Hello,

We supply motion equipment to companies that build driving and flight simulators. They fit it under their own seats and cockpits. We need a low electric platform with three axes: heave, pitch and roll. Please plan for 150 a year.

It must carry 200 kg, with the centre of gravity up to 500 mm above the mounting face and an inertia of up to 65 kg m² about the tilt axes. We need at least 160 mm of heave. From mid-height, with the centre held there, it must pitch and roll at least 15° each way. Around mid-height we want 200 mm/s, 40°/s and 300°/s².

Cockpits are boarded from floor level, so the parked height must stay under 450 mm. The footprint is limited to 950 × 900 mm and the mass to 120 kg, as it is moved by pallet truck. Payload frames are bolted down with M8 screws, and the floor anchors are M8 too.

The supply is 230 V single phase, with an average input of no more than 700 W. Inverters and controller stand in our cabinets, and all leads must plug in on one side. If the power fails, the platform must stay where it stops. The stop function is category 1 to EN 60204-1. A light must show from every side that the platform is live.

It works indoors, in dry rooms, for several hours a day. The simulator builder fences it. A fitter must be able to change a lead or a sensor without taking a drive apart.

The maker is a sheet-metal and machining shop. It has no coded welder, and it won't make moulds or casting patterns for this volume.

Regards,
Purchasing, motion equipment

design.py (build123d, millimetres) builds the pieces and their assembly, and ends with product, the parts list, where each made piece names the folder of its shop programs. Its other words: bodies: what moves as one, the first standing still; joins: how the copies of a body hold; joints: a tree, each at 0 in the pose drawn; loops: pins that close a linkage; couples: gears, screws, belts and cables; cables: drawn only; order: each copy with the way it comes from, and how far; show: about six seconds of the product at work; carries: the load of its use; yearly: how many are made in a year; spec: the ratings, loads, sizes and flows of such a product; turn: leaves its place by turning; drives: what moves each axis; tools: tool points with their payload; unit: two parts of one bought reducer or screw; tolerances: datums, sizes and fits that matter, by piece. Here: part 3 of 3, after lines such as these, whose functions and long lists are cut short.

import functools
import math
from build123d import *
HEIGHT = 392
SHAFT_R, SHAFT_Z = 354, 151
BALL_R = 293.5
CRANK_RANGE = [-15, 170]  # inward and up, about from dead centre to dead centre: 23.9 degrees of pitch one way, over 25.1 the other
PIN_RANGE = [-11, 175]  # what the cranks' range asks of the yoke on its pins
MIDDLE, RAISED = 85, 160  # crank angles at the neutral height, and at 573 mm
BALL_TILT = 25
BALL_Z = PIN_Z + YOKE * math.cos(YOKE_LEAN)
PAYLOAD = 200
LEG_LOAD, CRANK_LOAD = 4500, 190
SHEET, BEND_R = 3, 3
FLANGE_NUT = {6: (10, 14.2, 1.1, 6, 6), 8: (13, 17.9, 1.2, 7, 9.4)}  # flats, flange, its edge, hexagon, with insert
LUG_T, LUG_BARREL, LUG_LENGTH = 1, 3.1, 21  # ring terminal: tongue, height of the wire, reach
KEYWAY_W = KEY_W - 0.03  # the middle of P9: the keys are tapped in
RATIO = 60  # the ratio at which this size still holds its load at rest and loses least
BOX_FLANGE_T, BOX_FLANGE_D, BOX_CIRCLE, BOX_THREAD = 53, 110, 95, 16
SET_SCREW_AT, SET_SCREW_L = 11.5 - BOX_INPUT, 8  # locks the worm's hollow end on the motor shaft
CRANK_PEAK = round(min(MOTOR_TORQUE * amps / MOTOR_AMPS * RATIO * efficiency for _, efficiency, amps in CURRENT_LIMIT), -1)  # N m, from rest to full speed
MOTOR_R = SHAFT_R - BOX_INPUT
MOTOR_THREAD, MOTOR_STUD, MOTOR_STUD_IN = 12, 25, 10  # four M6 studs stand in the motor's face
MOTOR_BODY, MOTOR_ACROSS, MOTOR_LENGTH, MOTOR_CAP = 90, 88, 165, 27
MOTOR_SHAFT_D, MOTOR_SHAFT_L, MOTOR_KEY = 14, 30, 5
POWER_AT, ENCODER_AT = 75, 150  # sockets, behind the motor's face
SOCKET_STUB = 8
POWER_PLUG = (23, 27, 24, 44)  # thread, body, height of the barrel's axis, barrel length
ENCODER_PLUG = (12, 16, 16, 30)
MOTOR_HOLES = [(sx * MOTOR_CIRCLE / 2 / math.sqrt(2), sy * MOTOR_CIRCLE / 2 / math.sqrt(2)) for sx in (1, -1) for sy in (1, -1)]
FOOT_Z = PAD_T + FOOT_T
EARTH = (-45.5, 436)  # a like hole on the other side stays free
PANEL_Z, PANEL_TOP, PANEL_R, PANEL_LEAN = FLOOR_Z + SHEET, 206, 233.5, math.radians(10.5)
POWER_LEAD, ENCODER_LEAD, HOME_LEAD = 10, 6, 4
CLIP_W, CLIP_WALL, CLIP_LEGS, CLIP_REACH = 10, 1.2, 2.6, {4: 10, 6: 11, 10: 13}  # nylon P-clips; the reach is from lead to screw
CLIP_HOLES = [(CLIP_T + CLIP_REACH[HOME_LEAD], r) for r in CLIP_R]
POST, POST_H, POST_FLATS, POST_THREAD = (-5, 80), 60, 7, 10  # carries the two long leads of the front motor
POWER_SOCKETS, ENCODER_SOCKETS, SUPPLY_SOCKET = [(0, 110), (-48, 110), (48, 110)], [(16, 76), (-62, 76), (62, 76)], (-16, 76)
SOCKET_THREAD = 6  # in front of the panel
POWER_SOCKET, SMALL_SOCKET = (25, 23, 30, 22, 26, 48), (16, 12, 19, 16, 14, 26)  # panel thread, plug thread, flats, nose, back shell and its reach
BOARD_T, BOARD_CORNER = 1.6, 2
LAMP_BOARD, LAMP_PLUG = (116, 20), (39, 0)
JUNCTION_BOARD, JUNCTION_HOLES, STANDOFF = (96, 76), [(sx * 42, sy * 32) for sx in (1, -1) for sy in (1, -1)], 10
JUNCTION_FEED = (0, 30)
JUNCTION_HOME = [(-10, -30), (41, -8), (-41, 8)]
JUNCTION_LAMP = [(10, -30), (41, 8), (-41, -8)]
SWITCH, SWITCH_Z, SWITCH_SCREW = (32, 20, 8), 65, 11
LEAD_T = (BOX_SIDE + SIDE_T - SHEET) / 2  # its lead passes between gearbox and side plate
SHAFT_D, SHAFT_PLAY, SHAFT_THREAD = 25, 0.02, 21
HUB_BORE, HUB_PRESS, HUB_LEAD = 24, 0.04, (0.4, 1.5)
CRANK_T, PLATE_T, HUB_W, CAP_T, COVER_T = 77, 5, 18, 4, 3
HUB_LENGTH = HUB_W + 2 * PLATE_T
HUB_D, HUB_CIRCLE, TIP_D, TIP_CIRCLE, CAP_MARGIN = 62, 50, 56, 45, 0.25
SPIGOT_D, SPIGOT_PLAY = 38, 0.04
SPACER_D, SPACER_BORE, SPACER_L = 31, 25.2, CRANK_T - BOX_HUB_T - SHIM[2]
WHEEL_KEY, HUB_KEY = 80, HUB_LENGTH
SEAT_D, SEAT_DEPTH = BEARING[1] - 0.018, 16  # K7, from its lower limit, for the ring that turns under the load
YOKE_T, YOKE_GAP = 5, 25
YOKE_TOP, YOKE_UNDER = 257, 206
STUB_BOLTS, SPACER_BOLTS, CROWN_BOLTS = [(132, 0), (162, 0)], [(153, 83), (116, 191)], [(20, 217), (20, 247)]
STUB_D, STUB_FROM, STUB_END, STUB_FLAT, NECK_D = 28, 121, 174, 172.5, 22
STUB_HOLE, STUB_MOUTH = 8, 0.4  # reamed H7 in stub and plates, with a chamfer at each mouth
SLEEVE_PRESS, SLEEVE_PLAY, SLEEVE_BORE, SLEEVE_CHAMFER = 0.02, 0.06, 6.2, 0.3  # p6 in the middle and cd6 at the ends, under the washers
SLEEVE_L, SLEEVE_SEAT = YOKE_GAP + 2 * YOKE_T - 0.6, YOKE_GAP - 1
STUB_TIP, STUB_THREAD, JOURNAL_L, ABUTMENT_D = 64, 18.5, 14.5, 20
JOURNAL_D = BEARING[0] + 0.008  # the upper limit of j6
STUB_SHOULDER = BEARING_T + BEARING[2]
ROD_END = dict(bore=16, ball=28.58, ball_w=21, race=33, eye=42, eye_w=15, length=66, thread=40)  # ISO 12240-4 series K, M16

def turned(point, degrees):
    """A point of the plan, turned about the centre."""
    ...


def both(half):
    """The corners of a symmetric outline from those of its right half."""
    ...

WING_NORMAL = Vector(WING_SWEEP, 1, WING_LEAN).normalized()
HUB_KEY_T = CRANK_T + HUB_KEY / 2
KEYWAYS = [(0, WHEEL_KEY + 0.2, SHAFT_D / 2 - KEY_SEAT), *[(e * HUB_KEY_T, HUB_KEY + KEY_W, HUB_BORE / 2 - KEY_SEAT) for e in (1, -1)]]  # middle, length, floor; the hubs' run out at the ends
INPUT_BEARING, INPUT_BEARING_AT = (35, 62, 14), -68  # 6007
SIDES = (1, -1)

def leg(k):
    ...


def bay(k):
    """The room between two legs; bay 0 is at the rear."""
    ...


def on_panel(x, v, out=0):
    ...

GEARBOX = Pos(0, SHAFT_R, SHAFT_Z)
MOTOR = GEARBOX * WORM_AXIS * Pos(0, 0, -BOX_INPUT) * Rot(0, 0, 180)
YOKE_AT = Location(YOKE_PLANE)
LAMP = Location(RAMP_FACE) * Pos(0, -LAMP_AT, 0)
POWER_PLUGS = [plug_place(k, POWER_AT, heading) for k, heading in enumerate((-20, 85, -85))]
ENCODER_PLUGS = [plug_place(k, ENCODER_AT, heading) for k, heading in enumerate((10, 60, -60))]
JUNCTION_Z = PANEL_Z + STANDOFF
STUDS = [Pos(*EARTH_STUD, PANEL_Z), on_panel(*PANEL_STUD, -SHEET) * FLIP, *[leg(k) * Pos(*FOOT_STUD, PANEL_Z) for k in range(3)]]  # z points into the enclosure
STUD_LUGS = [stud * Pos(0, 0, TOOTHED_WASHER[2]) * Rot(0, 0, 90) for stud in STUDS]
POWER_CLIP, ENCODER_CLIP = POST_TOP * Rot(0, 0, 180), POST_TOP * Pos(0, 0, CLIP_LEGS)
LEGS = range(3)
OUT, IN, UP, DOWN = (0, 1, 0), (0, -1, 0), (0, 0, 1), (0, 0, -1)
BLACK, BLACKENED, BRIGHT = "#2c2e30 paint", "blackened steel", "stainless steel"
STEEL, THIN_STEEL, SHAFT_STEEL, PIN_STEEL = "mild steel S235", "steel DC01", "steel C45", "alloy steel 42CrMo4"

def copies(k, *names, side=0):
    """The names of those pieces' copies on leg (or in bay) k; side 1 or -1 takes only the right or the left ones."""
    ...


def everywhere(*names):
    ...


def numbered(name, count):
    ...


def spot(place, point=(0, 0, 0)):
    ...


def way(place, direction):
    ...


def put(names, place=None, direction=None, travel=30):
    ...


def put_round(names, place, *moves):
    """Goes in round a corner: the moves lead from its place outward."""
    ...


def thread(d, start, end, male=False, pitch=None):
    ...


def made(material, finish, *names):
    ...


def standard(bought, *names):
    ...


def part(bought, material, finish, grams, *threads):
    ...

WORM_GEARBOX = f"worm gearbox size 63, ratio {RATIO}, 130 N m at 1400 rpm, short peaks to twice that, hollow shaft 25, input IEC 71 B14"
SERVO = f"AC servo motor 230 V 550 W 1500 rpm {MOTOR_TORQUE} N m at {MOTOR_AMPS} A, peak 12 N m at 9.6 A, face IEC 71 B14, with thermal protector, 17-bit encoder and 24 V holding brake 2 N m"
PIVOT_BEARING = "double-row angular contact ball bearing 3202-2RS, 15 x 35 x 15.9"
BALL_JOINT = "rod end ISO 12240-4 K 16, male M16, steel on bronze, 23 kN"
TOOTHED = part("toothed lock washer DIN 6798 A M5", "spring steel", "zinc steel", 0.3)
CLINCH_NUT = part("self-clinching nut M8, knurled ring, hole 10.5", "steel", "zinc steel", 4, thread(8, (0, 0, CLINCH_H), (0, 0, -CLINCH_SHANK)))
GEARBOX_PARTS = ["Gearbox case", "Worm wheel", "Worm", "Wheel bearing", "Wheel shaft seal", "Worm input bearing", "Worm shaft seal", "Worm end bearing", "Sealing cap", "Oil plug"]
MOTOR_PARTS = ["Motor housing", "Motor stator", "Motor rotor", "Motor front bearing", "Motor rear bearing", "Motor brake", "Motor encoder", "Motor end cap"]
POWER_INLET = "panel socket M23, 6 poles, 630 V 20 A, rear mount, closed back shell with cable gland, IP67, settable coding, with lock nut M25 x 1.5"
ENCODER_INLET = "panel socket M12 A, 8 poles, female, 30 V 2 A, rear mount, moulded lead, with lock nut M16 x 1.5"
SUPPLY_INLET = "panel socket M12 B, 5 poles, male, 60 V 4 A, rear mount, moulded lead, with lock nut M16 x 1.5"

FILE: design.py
socket_thread = lambda size: thread(size[0], (0, 0, SOCKET_THREAD), (0, 0, -SHEET), True, 1.5)
button_screw = lambda length, grams: part(f"button head screw with collar ISO 7380-2, M4 x {length}", "steel", BRIGHT, grams, thread(4, (0, 0, 0), (0, 0, -length), True))
p_clip = lambda d, grams: {**part(f"nylon P-clip {d} mm, {CLIP_W} wide, M4, black", "PA6", "black plastic", grams), "flexible": True}

PIECES = {
    **made(STEEL, BLACK, "Foot plate", "Stop block", "Backing plate", "Crank plate", "Bearing cover", "Yoke plate", "Clevis block", "Under plate", "Mounting pad"),

    **made("structural steel S355", BLACK, "Hub cap"),
    **made(THIN_STEEL, BLACK, "Side plate right", "Side plate left", "Hood", "Label plate", "Side panel", "Rear panel", "Neck cover", "Lid", "Floor plate", "Corner bracket", "Top beam"),
    **made(SHAFT_STEEL, BLACKENED, "Drive shaft", "Shaft spacer", "Crank hub", "Bearing housing", "Yoke spacer"),
    **made(PIN_STEEL, BLACKENED, "Pivot stub", "Stub sleeve", "Ball spacer"),
    **made(STEEL, BLACKENED, "Rail shim", "Gearbox rail", "Nut plate"),
    **made(THIN_STEEL, BLACKENED, "Switch bracket"),
    **made(STEEL, "zinc steel", "Crown block"),
    **made("rubber NBR", "black rubber", "Floor pad"),
    **made("acrylic", "#c8101a plastic", "Lamp lens"),
    **made("FR4", "green plastic", "Lamp board", "Junction board"),
    "Gearbox case": part(WORM_GEARBOX, "aluminium", "#2d333b paint", 2750,
                         *[thread(8, (s * BOX_FLANGE_T, y, z), (s * (BOX_FLANGE_T - BOX_THREAD), y, z)) for s in SIDES for y, z in (turned((BOX_CIRCLE / 2, 0), 90 * i) for i in range(4))]),
    "Worm wheel": part(WORM_GEARBOX, "bronze on a steel hub", "steel", 1900),
    "Worm": part(WORM_GEARBOX, "hardened steel", "steel", 680, thread(5, (0, -INPUT_BEARING[0] / 2, SET_SCREW_AT), (0, -MOTOR_SHAFT_D / 2, SET_SCREW_AT))),
    "Wheel bearing": part(WORM_GEARBOX, "bearing steel", "steel", 245),
    "Wheel shaft seal": part(WORM_GEARBOX, "rubber NBR", "black rubber", 22),
    "Worm input bearing": part(WORM_GEARBOX, "bearing steel", "steel", 155),
    "Worm shaft seal": part(WORM_GEARBOX, "rubber NBR", "black rubber", 12),
    "Worm end bearing": part(WORM_GEARBOX, "bearing steel", "steel", 130),
    "Sealing cap": part(WORM_GEARBOX, "rubber NBR", "black rubber", 15),
    "Oil plug": part(WORM_GEARBOX, "steel", "#2d333b paint", 30),
    "Motor housing": part(SERVO, "aluminium", "black paint", 1190, *[thread(6, (*at, 0), (*at, -MOTOR_THREAD)) for at in MOTOR_HOLES],
                          *[thread(plug[0], (0, MOTOR_BODY / 2 + SOCKET_STUB, -at), (0, MOTOR_BODY / 2, -at), True, 1) for at, plug in ((POWER_AT, POWER_PLUG), (ENCODER_AT, ENCODER_PLUG))]),
    "Motor stator": part(SERVO, "steel and copper", "copper", 1700),
    "Motor rotor": part(SERVO, "steel", "steel", 1430),
    "Motor front bearing": part(SERVO, "bearing steel", "steel", 105),
    "Motor rear bearing": part(SERVO, "bearing steel", "steel", 45),
    "Motor brake": part(SERVO, "steel", "zinc steel", 900),
    "Motor encoder": part(SERVO, "PBT", "grey plastic", 60),
    "Motor end cap": part(SERVO, "PA6-GF30", "black plastic", 170),
    "Power plug": part("angled keyed plug M23, 6 poles, 630 V 20 A", "zinc", "nickel", 110, thread(POWER_PLUG[0], (0, 0, 0), (0, 0, SOCKET_STUB), pitch=1)),
    "Encoder plug": part("angled keyed plug M12 A, 8 poles, 30 V 2 A", "PA6", "black plastic", 25, thread(ENCODER_PLUG[0], (0, 0, 0), (0, 0, SOCKET_STUB), pitch=1)),
    "Power socket": part(POWER_INLET, "brass", "nickel", 130, socket_thread(POWER_SOCKET)),
    "Power socket nut": part("lock nut M25 x 1.5", "brass", "nickel", 10, thread(POWER_SOCKET[0], (0, 0, 0), (0, 0, 4), pitch=1.5)),
    "Signal socket": part(ENCODER_INLET, "brass", "nickel", 25, socket_thread(SMALL_SOCKET)),
    "Supply socket": part(SUPPLY_INLET, "brass", "nickel", 25, socket_thread(SMALL_SOCKET)),
    "Earth socket": part("single-pole earth panel socket, locking, for leads of 4 to 6 mm2, bare metal body, rear mount, with lock nut M16 x 1.5", "brass", "nickel", 25, socket_thread(SMALL_SOCKET)),
    "Signal socket nut": part("lock nut M16 x 1.5", "brass", "nickel", 3, thread(SMALL_SOCKET[0], (0, 0, 0), (0, 0, 3), pitch=1.5)),
    "Home switch": part("inductive proximity sensor 32 x 20 x 8, range 8 mm, PNP, 24 V 15 mA", "zinc", "black plastic", 25),
    "Standoff": part("brass spacer M3 x 10, tapped through", "brass", "brass", 1.8, thread(3, (0, 0, 0), (0, 0, STANDOFF))),
    **dict.fromkeys(("Earth lug", "Earth stud lug"), part("crimp ring terminal M5, uninsulated, 4-6 mm2", "brass", "brass", 2)),
    **dict.fromkeys(("Earth lock washer", "Earth stud lock washer"), TOOTHED),
    "Cable clip": p_clip(HOME_LEAD, 0.55), "Encoder lead clip": p_clip(ENCODER_LEAD, 0.65), "Power lead clip": p_clip(POWER_LEAD, 0.85),
    "Cable post": part(f"hexagon standoff M4 x {POST_H}, female-female, {POST_FLATS} across flats, brass", "brass", "brass", 20,
                       thread(4, (0, 0, 0), (0, 0, POST_THREAD)), thread(4, (0, 0, POST_H), (0, 0, POST_H - POST_THREAD))),
    "Rail pin": part("slotted spring pin ISO 8752 6 x 30, heavy duty, 26.04 kN", "spring steel", "blackened steel", 3.9),
    "Motor nut": part("serrated flange nut M6, class 8, zinc plated, DIN 6923", "steel", "zinc steel", 3.8, thread(6, (0, 0, 0), (0, 0, FLANGE_NUT[6][-1]))),
    "Foot nut": part("flange nut with nylon insert M8, class 8, zinc plated, DIN 6926", "steel", "zinc steel", 8, thread(8, (0, 0, 0), (0, 0, FLANGE_NUT[8][-1]))),
    "Label rivet": {**part("blind rivet 4.8 x 10, dome, aluminium, grip 4 to 6", "aluminium", "aluminium", 1.2), "set": True},
    "Pivot bearing inner": part(PIVOT_BEARING, "bearing steel", "steel", 20),
    "Pivot bearing outer": part(PIVOT_BEARING, "bearing steel", "steel", 46),
    "Rod end": part(BALL_JOINT, "steel", "zinc steel", 130, thread(16, (0, 0, -ROD_END["length"]), (0, 0, ROD_END["thread"] - ROD_END["length"]), True)),
    "Rod end race": part(BALL_JOINT, "bronze", "brass", 35),
    "Rod end ball": part(BALL_JOINT, "bearing steel", "chrome", 53),
    "Wheel key": part(f"parallel key DIN6885 A 8 x 7 x {WHEEL_KEY}, steel C45", SHAFT_STEEL, "steel", 34),
    "Hub key": part(f"parallel key DIN6885 B 8 x 7 x {HUB_KEY}, steel C45", SHAFT_STEEL, "steel", 12),
    "Shaft shim": part("shim ring 25 x 35 x 0.5, steel, DIN 988", "steel", "steel", 1.85),
    "Pivot washer": part("small washer ISO7092 M12, 20 x 2", "steel", BRIGHT, 2.8),
    **dict.fromkeys(("Mitre screw, thread lock", "Clip screw, thread lock"), button_screw(8, 1.3)), "Post screw, thread lock": button_screw(12, 1.6),
    **{f"{name} bonding washer": part("serrated safety washer S 8, 8.4 x 13 x 0.8", "spring steel", "zinc steel", 0.5) for name in ("Hood", "Wing", "Neck", "Lid")},
    "Ball washer": part("large washer ISO7093 M10, 30 x 2.5", "steel", BRIGHT, 12),
    **{name: CLINCH_NUT for name in ("Ear nut", "Tab nut", "Lid nut", "Floor nut")},
    **standard("ISO4762 M3x6", "Board screw, thread lock"), **standard("ISO4762 M3x8", "Switch screw, thread lock", "Standoff screw, thread lock"), **standard("ISO4762 M3x12", "Lamp screw"),
    **standard("ISO4762 M5x10", "Earth screw"), **standard("ISO4762 M5x16", "Earth stud"), **standard("ISO4762 M5x40", "Crank screw"),
    **standard("ISO4026 M6x25", "Motor screw, thread lock"), **standard("ISO4762 M6x50", "Yoke screw"),
    **standard("ISO4762 M8x16", "Hood screw, thread lock", "Wing screw, thread lock", "Floor screw, thread lock", "Neck screw, thread lock", "Lid screw, thread lock"),
    **standard("ISO4762 M8x20", "Nose screw, thread lock", "Flap screw, thread lock", "Shaft screw, thread lock"),
    **standard("ISO4762 M10x100", "Ball bolt"), **standard("ISO4026 M5x8", "Worm set screw, thread lock"), **standard("ISO2338 4x28", "Hub dowel", "Housing dowel"),
    **standard("ISO10642 M6x20", "Stop screw, thread lock"), **standard("ISO10642 M6x25", "Beam bolt"), **standard("ISO10642 M8x40", "Clevis bolt"), **standard("ISO10642 M8x60", "Foot bolt"),
    **standard("ISO7040 M5", "Crank nut", "Earth stud nut"), **standard("ISO7040 M6", "Yoke nut", "Beam nut"), **standard("ISO7040 M8", "Clevis nut"),
    **standard("ISO7040 M10", "Ball nut"), **standard("ISO7040 M12", "Pivot nut"), **standard("ISO4035 M16", "Rod end nut"),
    **standard("DIN137 M3", "Lamp spring washer"), **standard("ISO7089 M6", "Yoke washer"),
}

ON_CRANK = ["Worm wheel", "Drive shaft", "Wheel key", "Hub key", "Shaft shim", "Shaft spacer", "Crank hub", "Crank plate", "Bearing housing", "Pivot bearing outer", "Hub cap", "Bearing cover",
            "Hub dowel", "Housing dowel", "Crank screw", "Crank nut", "Shaft screw, thread lock"]
ON_YOKE = ["Pivot bearing inner", "Pivot stub", "Pivot washer", "Pivot nut", "Yoke plate", "Stub sleeve", "Yoke spacer", "Crown block", "Yoke screw", "Yoke washer", "Yoke nut", "Rod end", "Rod end race", "Rod end nut"]
ON_PLATFORM = ["Rod end ball", "Ball spacer", "Ball washer", "Ball bolt", "Ball nut", "Clevis block", "Under plate", "Corner bracket", "Top beam", "Mounting pad",
               "Clevis bolt", "Clevis nut", "Beam bolt", "Beam nut"]
PANELS = ["Rear panel-1", "Side panel-1", "Side panel-2"]
SIDE_PLATES = {1: "Side plate right", -1: "Side plate left"}


# The clinch nuts are pressed into the bare sheet, before it is coated, until it flows into their groove
def joins(k):
    pairs = lambda a, b, how, **side: [[x, y, how] for x, y in zip(copies(k, a, **side), b * 8)]
    return [*pairs("Floor pad", copies(k, "Foot plate"), "glue"), *pairs("Hub dowel", copies(k, "Crank hub"), "press"),
            *[join for s in SIDES for join in pairs("Housing dowel", copies(k, "Bearing housing", side=s), "press", side=s)],
            *[join for s in SIDES for nut in ("Ear nut", "Tab nut") for join in pairs(nut, copies(k, SIDE_PLATES[s]), "press", side=s)],
            *pairs("Rail pin", copies(k, "Foot plate"), "press"), *pairs("Crank hub", copies(k, "Drive shaft"), "press"),
            *[join for s in SIDES for a, b in (("Rail pin", "Gearbox rail"), ("Stub sleeve", "Pivot stub")) for join in pairs(a, copies(k, b, side=s), "press", side=s)],
            *pairs("Lid nut", [PANELS[k]], "press"), *pairs("Floor nut", [PANELS[k]], "press"),
            *pairs("Pivot bearing outer", copies(k, "Bearing housing"), "press"), *pairs("Pivot bearing inner", copies(k, "Pivot stub"), "press")]


def group(name, steps, place, direction, travel):
    return [{"group": name, "steps": steps}, put(["@" + name], place, direction, travel)]


def crank_steps(k, s):
    """One crank with its bearing and pivot stub, built flat on the bench. The stub takes its sleeves first, lying on an anvil whose bores stop them at their depth."""
    own, at, out, back = lambda *names: copies(k, *names, side=s), leg(k), (s, 0, 0), (-s, 0, 0)
    inner, outer = own("Crank plate")
    hub = [put(own("Crank hub")), put(own("Hub dowel"), at, out, 35)]
    bearing = [put(own("Bearing housing")), put(own("Housing dowel"), at, out, 35), put(own("Pivot bearing outer", "Pivot bearing inner"), at, out, 25)]
    stub = [put(own("Pivot stub")), put(own("Stub sleeve"), at * YOKE_AT, UP, 40)]
    return [put([inner]), *group(f"hub {k + 1}{'rl'[s < 0]}", hub, at, out, 15), *group(f"bearing {k + 1}{'rl'[s < 0]}", bearing, at, out, 15), put([outer], at, out, 15),
            put(own("Hub cap", "Bearing cover"), at, out, 15), put(own("Crank screw"), at, out, 50), put(own("Crank nut"), at, back, 15),
            *group(f"stub {k + 1}{'rl'[s < 0]}", stub, at, out, 55), put(own("Pivot washer"), at, back, 25), put(own("Pivot nut"), at, back, 25)]


def foot_steps(k):
    """The pins pilot shims and side plates, and the rails, pressed onto them, hold the stack before a bolt is in."""
    own, at = lambda *names, **side: copies(k, *names, **side), leg(k)
    steps = [put(own("Foot plate")), put(own("Rail pin"), at, UP, 15), put(own("Stop block"), at, UP, 15), put(own("Stop screw, thread lock"), at, DOWN, 25),
             put(own("Earth lug"), at, UP, 10), put(own("Earth lock washer"), at, UP, 10), put(own("Earth screw"), at, UP, 15), put(own("Rail shim"), at, UP, 30)]
    for s in SIDES:
        plate = [put(own(SIDE_PLATES[s])), put(own("Ear nut", side=s), at, (-s * WING_NORMAL.X, -WING_NORMAL.Y, -WING_NORMAL.Z), 8), put(own("Tab nut", side=s), at, DOWN, 8)]
        steps += group(f"side plate {k + 1}{'rl'[s < 0]}", plate, at, UP, 30)
    return [*steps, put_round(own("Gearbox rail"), at, (0, 0, 15), (0, -160, 0))]


def drive_steps(k):
    """One leg on its foot: the geared motor is set on the rails from the nose, and what lies in its pockets goes in by the low windows."""
    own, at, n = lambda *names, **side: copies(k, *names, **side), leg(k), k + 1
    motor = [put(own(*MOTOR_PARTS)), put(own("Motor screw, thread lock"), at, OUT, 15)]
    geared = [put(own(*GEARBOX_PARTS)), *group(f"motor unit {n}", motor, at, IN, 40),
              *[put_round([nut], at * MOTOR, (0, 0, 8), (x, y, 0)) for nut, (x, y) in zip(own("Motor nut"), MOTOR_HOLES)], put(own("Worm set screw, thread lock"), at, UP, 45)]
    switch = [put(own("Switch bracket")), put(own("Home switch"), at, (1, 0, 0), 15), put(own("Switch screw, thread lock"), at, (1, 0, 0), 15)]
    hood = [put(own("Hood")), *[put(own("Backing plate", side=s), at, (-s, 0, 0), 15) for s in SIDES], *[put(own("Mitre screw, thread lock", side=s), at, (s, 0, 0), 15) for s in SIDES],
            put(own("Label plate"), at, OUT, 10), put(own("Label rivet"), at, OUT, 15)]
    steps = [*foot_steps(k), {"group": f"geared motor {n}", "steps": geared}, put_round([f"@geared motor {n}"], at, (0, 0, 40), (0, 380, 0)), *group(f"switch {n}", switch, at, (1, 0, 0), 40)]
    for s in SIDES:
        bolts, nuts = own("Foot bolt", side=s), own("Foot nut", side=s)
        steps += [put(nuts[:1], at, (s, 0, 0), 30), put(bolts[:1], at, DOWN, 70),
                  put_round(own("Nut plate", side=s), at, (0, -10, 0), (0, 0, -7), (s * 30, 0, 0)), put(own("Nose screw, thread lock", side=s), at, OUT, 25),
                  put(nuts[1:], at, (s, 0, 0), 30), put(bolts[1:], at, DOWN, 70)]
    steps += [put(own("Floor pad"), at, DOWN, 15), *group(f"shaft {n}", [put(own("Drive shaft")), put(own("Wheel key"), at, UP, 15)], at, (1, 0, 0), 170),
              *group(f"hood {n}", hood, at, (0, 1, 1), 160), put(own("Hood bonding washer"), at, UP, 10), put(own("Hood screw, thread lock"), at, UP, 20)]
    for s in SIDES:  # each crank is pressed on against the shaft's other end, so that the gearbox's bearings take none of it
        steps += [put(own("Flap screw, thread lock", side=s), at, (s, 0, 0), 25), *[put(own(name, side=s), at, (s, 0, 0), 55) for name in ("Shaft shim", "Shaft spacer")], put(own("Hub key", side=s), at, UP, 15),
                  *group(f"crank {n}{'rl'[s < 0]}", crank_steps(k, s), at, (s, 0, 0), 50), put(own("Shaft screw, thread lock", side=s), at, (s, 0, 0), 25)]
    return steps


def stud_steps(n):
    return [put([f"Earth stud-{n}"], STUDS[n - 1], DOWN, 20), *[put([f"Earth stud {name}-{n}"], STUDS[n - 1], UP, 18) for name in ("lock washer", "lug", "nut")]]


def panel_steps(k):
    steps = [put([PANELS[k]]), put(copies(k, "Lid nut"), bay(k), DOWN, 8), put(copies(k, "Floor nut"), bay(k), UP, 8)]
    if k == 0:
        steps += [*stud_steps(2), put([*numbered("Power socket", 3), *numbered("Signal socket", 3), "Supply socket-1", "Earth socket-1"], on_panel(0, 0), DOWN, 30),
                  put(numbered("Power socket nut", 3) + numbered("Signal socket nut", 5), on_panel(0, 0), UP, 25)]
    return steps


def cover_steps(k):
    lamp = leg(k) * LAMP
    return [put(copies(k, "Neck cover")), put(copies(k, "Lamp lens"), lamp, UP, 15), put(copies(k, "Lamp board"), lamp, DOWN, 15),
            put(copies(k, "Lamp spring washer"), lamp, DOWN, 10), put(copies(k, "Lamp screw"), lamp, DOWN, 20)]


def clevis_steps(k):
    """The fork is bolted up round the rod end on the bench, the seats of its blocks down on a flat plate."""
    own, at = lambda *names, **side: copies(k, *names, **side), leg(k)
    steps = [put(own("Rod end", "Rod end race", "Rod end ball")), put(own("Rod end nut"), at * YOKE_AT, IN, 40), *[put(own("Ball spacer", side=s), at, (s, 0, 0), 20) for s in SIDES]]
    first = [put(own("Ball bolt")), put(own("Ball washer", side=1), at, (-1, 0, 0), 105), put(own("Clevis block", side=1), at, (-1, 0, 0), 105)]
    return [*steps, *group(f"ball bolt {k + 1}", first, at, (1, 0, 0), 85),
            *[put(names, at, (-1, 0, 0), 45) for names in (own("Clevis block", side=-1), own("Ball washer", side=-1), own("Ball nut"))]]


def yoke_steps(k):
    """A setting jig holds the stubs' flats at the yoke's lean. The outer plate slips onto the four sleeves, and its screws, backed by the jig, pilot spacers
    and crown block. The inner plate is lowered behind them and comes forward onto screws and sleeves. Any plate goes on any stubs."""
    own, at = lambda *names, **side: copies(k, *names, **side), leg(k) * YOKE_AT
    outer, inner = own("Yoke plate")
    lowered = lambda names, offset: put_round(names, at, (0, 0, offset), (0, 240, 0))
    return [lowered([outer], 10), put(own("Yoke washer", side=1), at, UP, 10), put(own("Yoke screw"), at, UP, 55), lowered(own("Yoke spacer", "Crown block"), -50),
            *[lowered(names, -20) for names in ([inner], own("Yoke washer", side=-1), own("Yoke nut"))], *group(f"clevis {k + 1}", clevis_steps(k), at, OUT, 35)]


WORLD = Pos()
FLOOR_STEPS = [put(["Floor plate-1"]), put(numbered("Standoff", 4), WORLD, UP, 10), put(numbered("Standoff screw, thread lock", 4), WORLD, DOWN, 12),
               put(["Junction board-1"], WORLD, UP, 15), put(numbered("Board screw, thread lock", 4), WORLD, UP, 12), *[step for n in (1, 3, 4, 5) for step in stud_steps(n)],
               put(["Cable post-1"], WORLD, UP, 10), put(["Post screw, thread lock-1"], WORLD, DOWN, 15)]
# The clips are sprung over their leads and screwed down from above, so a lead or switch is changed with only the covers off
WIRING_STEPS = [put(numbered("Power plug", 3) + numbered("Encoder plug", 3), WORLD, UP, 15), put(everywhere("Cable clip"), WORLD, UP, 10), put(everywhere("Clip screw, thread lock"), WORLD, UP, 12),
                *[put([name], WORLD, UP, 15) for name in ("Power lead clip-1", "Encoder lead clip-1", "Post screw, thread lock-2")]]
FRAME_STEPS = [put(everywhere("Under plate")), *[put(copies(k, "Corner bracket"), leg(k), OUT, 170) for k in LEGS], *[put(copies(k, "Top beam"), bay(k), OUT, 40) for k in LEGS],
               put(everywhere("Mounting pad"), WORLD, UP, 15), put(everywhere("Beam bolt"), WORLD, UP, 30),
               *[put_round(copies(k, "Beam nut", side=s), leg(k) * Rot(0, 0, 60 * s), (0, 0, -14), (0, -30, 0), (0, 0, -40)) for k in LEGS for s in SIDES]]
ORDER = [
    *[step for k in LEGS for step in group(f"drive {k + 1}", drive_steps(k), leg(k), OUT, 100)],
    *[step for k in LEGS for step in group(f"panel {k + 1}", panel_steps(k), bay(k), OUT, 80)],
    *[put(copies(k, name, side=s), leg(k), (s * WING_NORMAL.X, WING_NORMAL.Y, WING_NORMAL.Z), 20) for k in LEGS for s in SIDES for name in ("Wing bonding washer", "Wing screw, thread lock")],
    *group("floor", FLOOR_STEPS, WORLD, DOWN, 80), put(everywhere("Floor screw, thread lock"), WORLD, DOWN, 20),
    *WIRING_STEPS,
    *[step for k in LEGS for step in group(f"cover {k + 1}", cover_steps(k), WORLD, UP, 30)],
    put(["Lid-1"], WORLD, UP, 30), put(everywhere("Neck bonding washer", "Lid bonding washer"), WORLD, UP, 10), put(everywhere("Neck screw, thread lock", "Lid screw, thread lock"), WORLD, UP, 20),
    *[step for k in LEGS for step in yoke_steps(k)],
    # A setting jig holds the yokes at their lean and the forks level; the frame comes down flat on them, and the bolts' cones centre it
    *group("top frame", FRAME_STEPS, WORLD, UP, 60),
    put(everywhere("Clevis bolt"), WORLD, UP, 45),
    *[put_round(copies(k, "Clevis nut", side=s), leg(k), (0, 0, -30), (s * 60, 0, 0)) for k in LEGS for s in SIDES],
]


def lead(d, finish, *points):
    """A lead on the base through (point, direction) pairs."""
    return {"d": d, "finish": finish, "through": [["base", list(point), list(direction)] for point, direction in points]}


def from_plug(place, plug):
    return spot(place, (0, plug[3], plug[2])), way(place, OUT)


def to_socket(at, size):
    return spot(on_panel(*at, -size[-1])), way(on_panel(*at), UP)


def through_clip(place, d, direction):
    """Into a clip and out of it."""
    return [(spot(place, (-CLIP_REACH[d], e * direction[1] * CLIP_W / 2, CLIP_WALL + d / 2)), way(place, direction)) for e in (-1, 1)]


def at_lug(place, outward):
    return spot(place, (LUG_LENGTH, 0, LUG_BARREL)), way(place, (outward, 0, 0))


def to_board(at):
    return (*at, JUNCTION_Z + BOARD_T + 7), DOWN


def in_leg(k, point, direction):
    return spot(leg(k), point), way(leg(k), direction)


# Supply: the controller, the three inverters (750 W, 4.5 A, 13 A for 3 s) and the stop circuit stand in cabinets of their own (230 V, 2.2 kVA at peak).
# All leads of the platform end at the sockets in its rear panel, inside closed shells that grip their sheaths.
#   motors 1 to 3    inverters 1 to 3, 3 x 230 V, 2.8 A; at peak 9 A      power sockets 1 to 3, each coded otherwise; orange leads 4 x 1 mm2 with earth,
#                    from rest (0.45 kW), falling to 5.2 A at speed       which bear 10 A
#   brakes 1 to 3    the inverters' brake outputs, 24 V, 0.4 A           two more cores, of 0.5 mm2, in the same leads
#   encoders 1 to 3  the inverters' feedback inputs, 5 V, 0.2 A          signal sockets 1 to 3 (A-coded, female), blue screened leads;
#                                                                        an inverter frees its brake only on its own encoder's serial number
#   motor heat       the inverters' thermal inputs                       two more cores in the blue leads
#   24 V, 0.5 A      the controller's supply                             supply socket (B-coded, male), grey lead to J1 of the junction board, fused there
#   home switches    J2 to J4, and on through J1 to the controller       black leads, 3 x 0.14 mm2
#   lamps            J5 to J7, 20 mA each                                red leads, 2 x 0.25 mm2
#   earth            the site's conductor plugs into the earth socket; its body, and the shells that take the motor leads' earth cores, stand on
#                    bare lands of the rear panel. Green and yellow wires of 4 mm2 join the studs of rear panel and floor plate, and three more
#                    studs of the floor plate to the lugs on the feet. A serrated washer bonds
#                    each panel, cover and hood through its coat to the next. The top frame carries nothing electric.
#   stop buttons     two channels to a timed safety relay, stop category 1 of EN 60204-1: the inverters ramp the cranks down in 0.2 s, within the
#                    340 degrees a second squared; the brakes close at rest, and after 0.5 s the relay cuts the torque. If the mains fails they do the
#                    same on their DC links and a buffered 24 V. Should a brake close at full speed all the same, its 2 N m give 260 N m at the crank.
#   gate switch      two channels to the same relay, from the builder's fence; the platform starts again only after a reset from outside
CABLES = [
    lead(POWER_LEAD, "orange plastic", from_plug(POWER_PLUGS[0], POWER_PLUG), ((29, -60, 151), (0, 1, -0.3)), *through_clip(POWER_CLIP, POWER_LEAD, IN), to_socket(POWER_SOCKETS[0], POWER_SOCKET)),
    *[lead(POWER_LEAD, "orange plastic", from_plug(POWER_PLUGS[k], POWER_PLUG), to_socket(POWER_SOCKETS[k], POWER_SOCKET)) for k in (1, 2)],
    lead(ENCODER_LEAD, "blue plastic", from_plug(ENCODER_PLUGS[0], ENCODER_PLUG), *through_clip(ENCODER_CLIP, ENCODER_LEAD, OUT), to_socket(ENCODER_SOCKETS[0], SMALL_SOCKET)),
    *[lead(ENCODER_LEAD, "blue plastic", from_plug(ENCODER_PLUGS[k], ENCODER_PLUG), ((s * 42, 108, 112), (s * 0.05, 0.8, -0.8)), to_socket(ENCODER_SOCKETS[k], SMALL_SOCKET)) for k, s in ((1, 1), (2, -1))],
    lead(5, "grey plastic", (to_board(JUNCTION_FEED)[0], UP), ((9, 58, 60), (0.25, 1, 0.1)), to_socket(SUPPLY_SOCKET, SMALL_SOCKET)),
    lead(3.5, "green and yellow plastic", at_lug(STUD_LUGS[1], 1), ((37, 188, 36), (-0.1, -1, -0.3)), at_lug(STUD_LUGS[0], -1)),
    # From each foot's lug, between the rails under the gearbox, to the floor plate
    *[lead(3.5, "green and yellow plastic", at_lug(leg(k) * Pos(*EARTH, FOOT_Z), 1), in_leg(k, (6, 406, 24), IN), in_leg(k, (-20, 285, 24), (-0.55, -1, 0)),
           at_lug(STUD_LUGS[k + 2], -1)) for k in LEGS],
    *[lead(HOME_LEAD, "black plastic", in_leg(k, (LEAD_T, SHAFT_R - SWITCH[0] / 2, SWITCH_Z), IN), in_leg(k, (LEAD_T, MOTOR_R - 14, SWITCH_Z), IN),
           *[point for at in CLIP_HOLES for point in through_clip(leg(k) * Pos(*at, PANEL_Z), HOME_LEAD, IN)],
           in_leg(k, (t, r, 52), (swing, -1, 0.2)), to_board(JUNCTION_HOME[k])) for k, t, r, swing in ((0, 30, 46, -1.6), (1, 38, 48, -0.5), (2, 20, 46, -3))],
    *[lead(3, "red plastic", (spot(leg(k) * LAMP, (*LAMP_PLUG, -SHEET - BOARD_T - 6)), way(leg(k) * LAMP, DOWN)), in_leg(k, (22, 155, 180), (-0.5, -1, -0.15)),
           in_leg(k, (-10, 45, 150), (0, -0.4, -1)), to_board(JUNCTION_LAMP[k])) for k in LEGS],
]
def limits(at, under, over, **more):
    return {"at": list(at), "size": [under, over], **more}


def flank(*at):
    """One side of a keyway, whose width is gauged to P9."""
    return {"at": list(at), "place": 0.02}


def level(radius, z):
    """A face of hub or housing that sets how far apart the stubs stand."""
    return {"at": [radius, 0, z], "place": 0.05}


def sleeve_hole(*at):
    """Drilled and reamed in one set-up with its neighbours."""
    return {"at": list(at), "size": "H7", "position": 0.04}


# The bearing's seat is K7 and its journal j6; they are given as H7 and h6 from the limits drawn
TOLERANCES = {
    "Drive shaft": {"general": "ISO 2768-mK", "features": [{"at": [0, (SHAFT_PLAY - SHAFT_D) / 2, 0], "size": "h6", "ra": 0.8},
                                                           *[limits((0, -(HUB_BORE + HUB_PRESS) / 2, e * HUB_KEY_T), -0.005, 0.008, ra=0.8) for e in SIDES],
                                                           *[flank(e * KEYWAY_W / 2, floor + 1, at) for at, _, floor in KEYWAYS for e in SIDES]]},
    "Crank hub": {"general": "ISO 2768-mK", "datums": [[0, SPACER_D / 2, 0], [0, HUB_BORE / 2, HUB_LENGTH / 2]],
                  "features": [{"at": [0, HUB_BORE / 2, HUB_LENGTH / 2], "size": "H7"}, *[flank(HUB_BORE / 2 + 2, e * KEYWAY_W / 2, HUB_LENGTH / 2) for e in SIDES],
                               level(HUB_CIRCLE / 2, PLATE_T), level(HUB_CIRCLE / 2, PLATE_T + HUB_W), level(SPIGOT_D / 2 - 2, HUB_LENGTH)]},
    "Bearing housing": {"general": "ISO 2768-mK", "datums": [[SEAT_D / 2, 0, 0], [SEAT_D / 2, 0, HUB_W / 2]],
                        "features": [{"at": [SEAT_D / 2, 0, HUB_W / 2], "size": "H7", "ra": 1.6}, level(SEAT_D / 2 - 1, HUB_W - SEAT_DEPTH), level(TIP_D / 2 - 1, HUB_W)]},
    "Pivot stub": {"general": "ISO 2768-mK", "datums": [[YOKE_GAP / 2, 0, (STUB_FROM + STUB_FLAT) / 2 - STUB_SHOULDER], [0, JOURNAL_D / 2, -JOURNAL_L / 2], [0, ABUTMENT_D / 2 - 1, 0]],
                   "features": [{"at": [0, JOURNAL_D / 2, -JOURNAL_L / 2], "size": "h6", "ra": 0.8}, *[sleeve_hole(0, STUB_HOLE / 2, t - STUB_SHOULDER) for t, _ in STUB_BOLTS]]},
    "Yoke plate": {"general": "ISO 2768-mK", "datums": [[0, (YOKE_TOP + YOKE_UNDER) / 2, 0], *[[t, v + STUB_HOLE / 2, YOKE_T / 2] for t, v in both(STUB_BOLTS[:1])]],
                   "features": [sleeve_hole(t, v + STUB_HOLE / 2, YOKE_T / 2) for t, v in both(STUB_BOLTS)]},
    "Stub sleeve": {"general": "ISO 2768-mK", "features": [limits(((STUB_HOLE + SLEEVE_PRESS) / 2, 0, SLEEVE_L / 2), -0.005, 0.004, ra=0.8),
                                                           *[limits(((STUB_HOLE - SLEEVE_PLAY) / 2, 0, z), -0.005, 0.004, ra=0.8) for z in (YOKE_T / 2, SLEEVE_L - YOKE_T / 2)]]},
}


def pose(seconds, *angles):
    return {"move": {f"crank {k + 1}": angle for k, angle in enumerate(angles)}, "seconds": seconds}


product = {
    "name": "Three-axis motion simulator platform",
    "yearly": 150,
    "pieces": PIECES,
    "bodies": {"base": [],
               **{f"rotor {k + 1}": copies(k, "Motor rotor", "Worm", "Worm set screw, thread lock") for k in LEGS},
               **{f"crank pair {k + 1}": copies(k, *ON_CRANK) for k in LEGS},
               **{f"yoke {k + 1}": copies(k, *ON_YOKE) for k in LEGS},
               "platform": everywhere(*ON_PLATFORM)},
    "joins": [join for k in LEGS for join in joins(k)],
    "joints": [
        *[{"name": f"crank {k + 1}", "type": "hinge", "on": "base", "moves": f"crank pair {k + 1}", "at": spot(leg(k) * GEARBOX), "axis": way(leg(k), (-1, 0, 0)), "range": CRANK_RANGE} for k in LEGS],
        *[{"name": f"motor {k + 1}", "type": "hinge", "on": "base", "moves": f"rotor {k + 1}", "at": spot(leg(k) * MOTOR), "axis": way(leg(k), OUT)} for k in LEGS],
        *[{"name": f"crank pin {k + 1}", "type": "hinge", "on": f"crank pair {k + 1}", "moves": f"yoke {k + 1}", "at": spot(leg(k) * YOKE_AT), "axis": way(leg(k), (1, 0, 0)),
           "range": PIN_RANGE} for k in LEGS],
        {"name": "rod end 1", "type": "ball", "on": "yoke 1", "moves": "platform", "at": spot(leg(0), (0, BALL_R, BALL_Z)), "axis": way(leg(0), (1, 0, 0)),
         "range": {"tilt": [-BALL_TILT, BALL_TILT], "lean": [-BALL_TILT, BALL_TILT], "turn": [-50, 50]}}],
    # Rod ends 2 and 3 tilt no further than rod end 1; as loops they stand without a range
    "loops": [{"between": [f"yoke {k + 1}", "platform"], "type": "ball", "at": spot(leg(k), (0, BALL_R, BALL_Z)), "axis": way(leg(k), (1, 0, 0))} for k in (1, 2)],
    "couples": [{"follows": f"motor {k + 1}", "drive": f"crank {k + 1}", "ratio": RATIO, "between": copies(k, "Worm", "Worm wheel"), "unit": True} for k in LEGS],
    # 3.5 N m x 60 x 0.62 gives 130 N m, the gearbox's own rating. 1500 rpm gives 150 degrees, 238 mm, a second.
    # From rest, 9 A give 11.25 N m x 60 x 0.36 = 243 N m, and 226 once rotor and worm have taken their 0.8: more than the crank's load at any start or reversal.
    # The limit falls as the efficiency rises, so the gearbox stays under twice its rating: about 75 MPa of shear at the bronze teeth's roots, which bear 90 for good.
    # Pitching the whole payload to and fro at full rate takes 83 N m r.m.s., a service factor of 1.5; only short peaks pass the rating.
    # The inverters hold the mean input to 0.7 kW in all, at which a gearbox loses 75 W; case, bare rails, foot and side plates, 0.3 m2, shed it at under 40 K.
    "drives": [{"joint": f"crank {k + 1}", "by": copies(k, "Motor stator", "Motor rotor"), "rated": 125, "peak": CRANK_PEAK, "speed": 150, "brake": True} for k in LEGS],
    # The payload is bolted to all three pads, and the tool point is the frame's reference centre, amid them in their top face. The payload's own centre may
    # stand 500 mm above it: held so at the worst tilt it asks 119 N m of a crank, and in motion the leg and crank loads that stand under "spec".
    "tools": [{"on": "Mounting pad-1", "at": [0, 0, HEIGHT], "payload_kg": PAYLOAD}],
    "carries": [{"on": everywhere("Mounting pad"), "newtons": round(PAYLOAD * 9.81)}],
    "tolerances": TOLERANCES,
    "cables": CABLES,
    "order": ORDER,
    "show": [{"light": True, "seconds": 0.2}, pose(1.2, *[RAISED] * 3), pose(0.7, *[MIDDLE] * 3),  # heave
             pose(0.7, 150, 55, 55), pose(0.9, 20, 115, 115),  # pitch
             pose(0.9, MIDDLE, 150, 15), pose(1, MIDDLE, 15, 150),  # roll
             pose(0.6, *[MIDDLE] * 3), pose(0.8, 0, 0, 0)],
    # It stands by itself; at work it is anchored through the two holes in each foot and fenced by whoever builds it in
    "spec": {"size": [838, 794, HEIGHT], "grams": 100000, "volts": 230, "watts": 700,
             "loads": [{"on": "Mounting pad-1", "newtons": LEG_LOAD, "way": DOWN, "at": spot(leg(0), (0, BALL_R, HEIGHT))},
                       {"joint": "crank 1", "newton_metres": CRANK_LOAD}]},
}
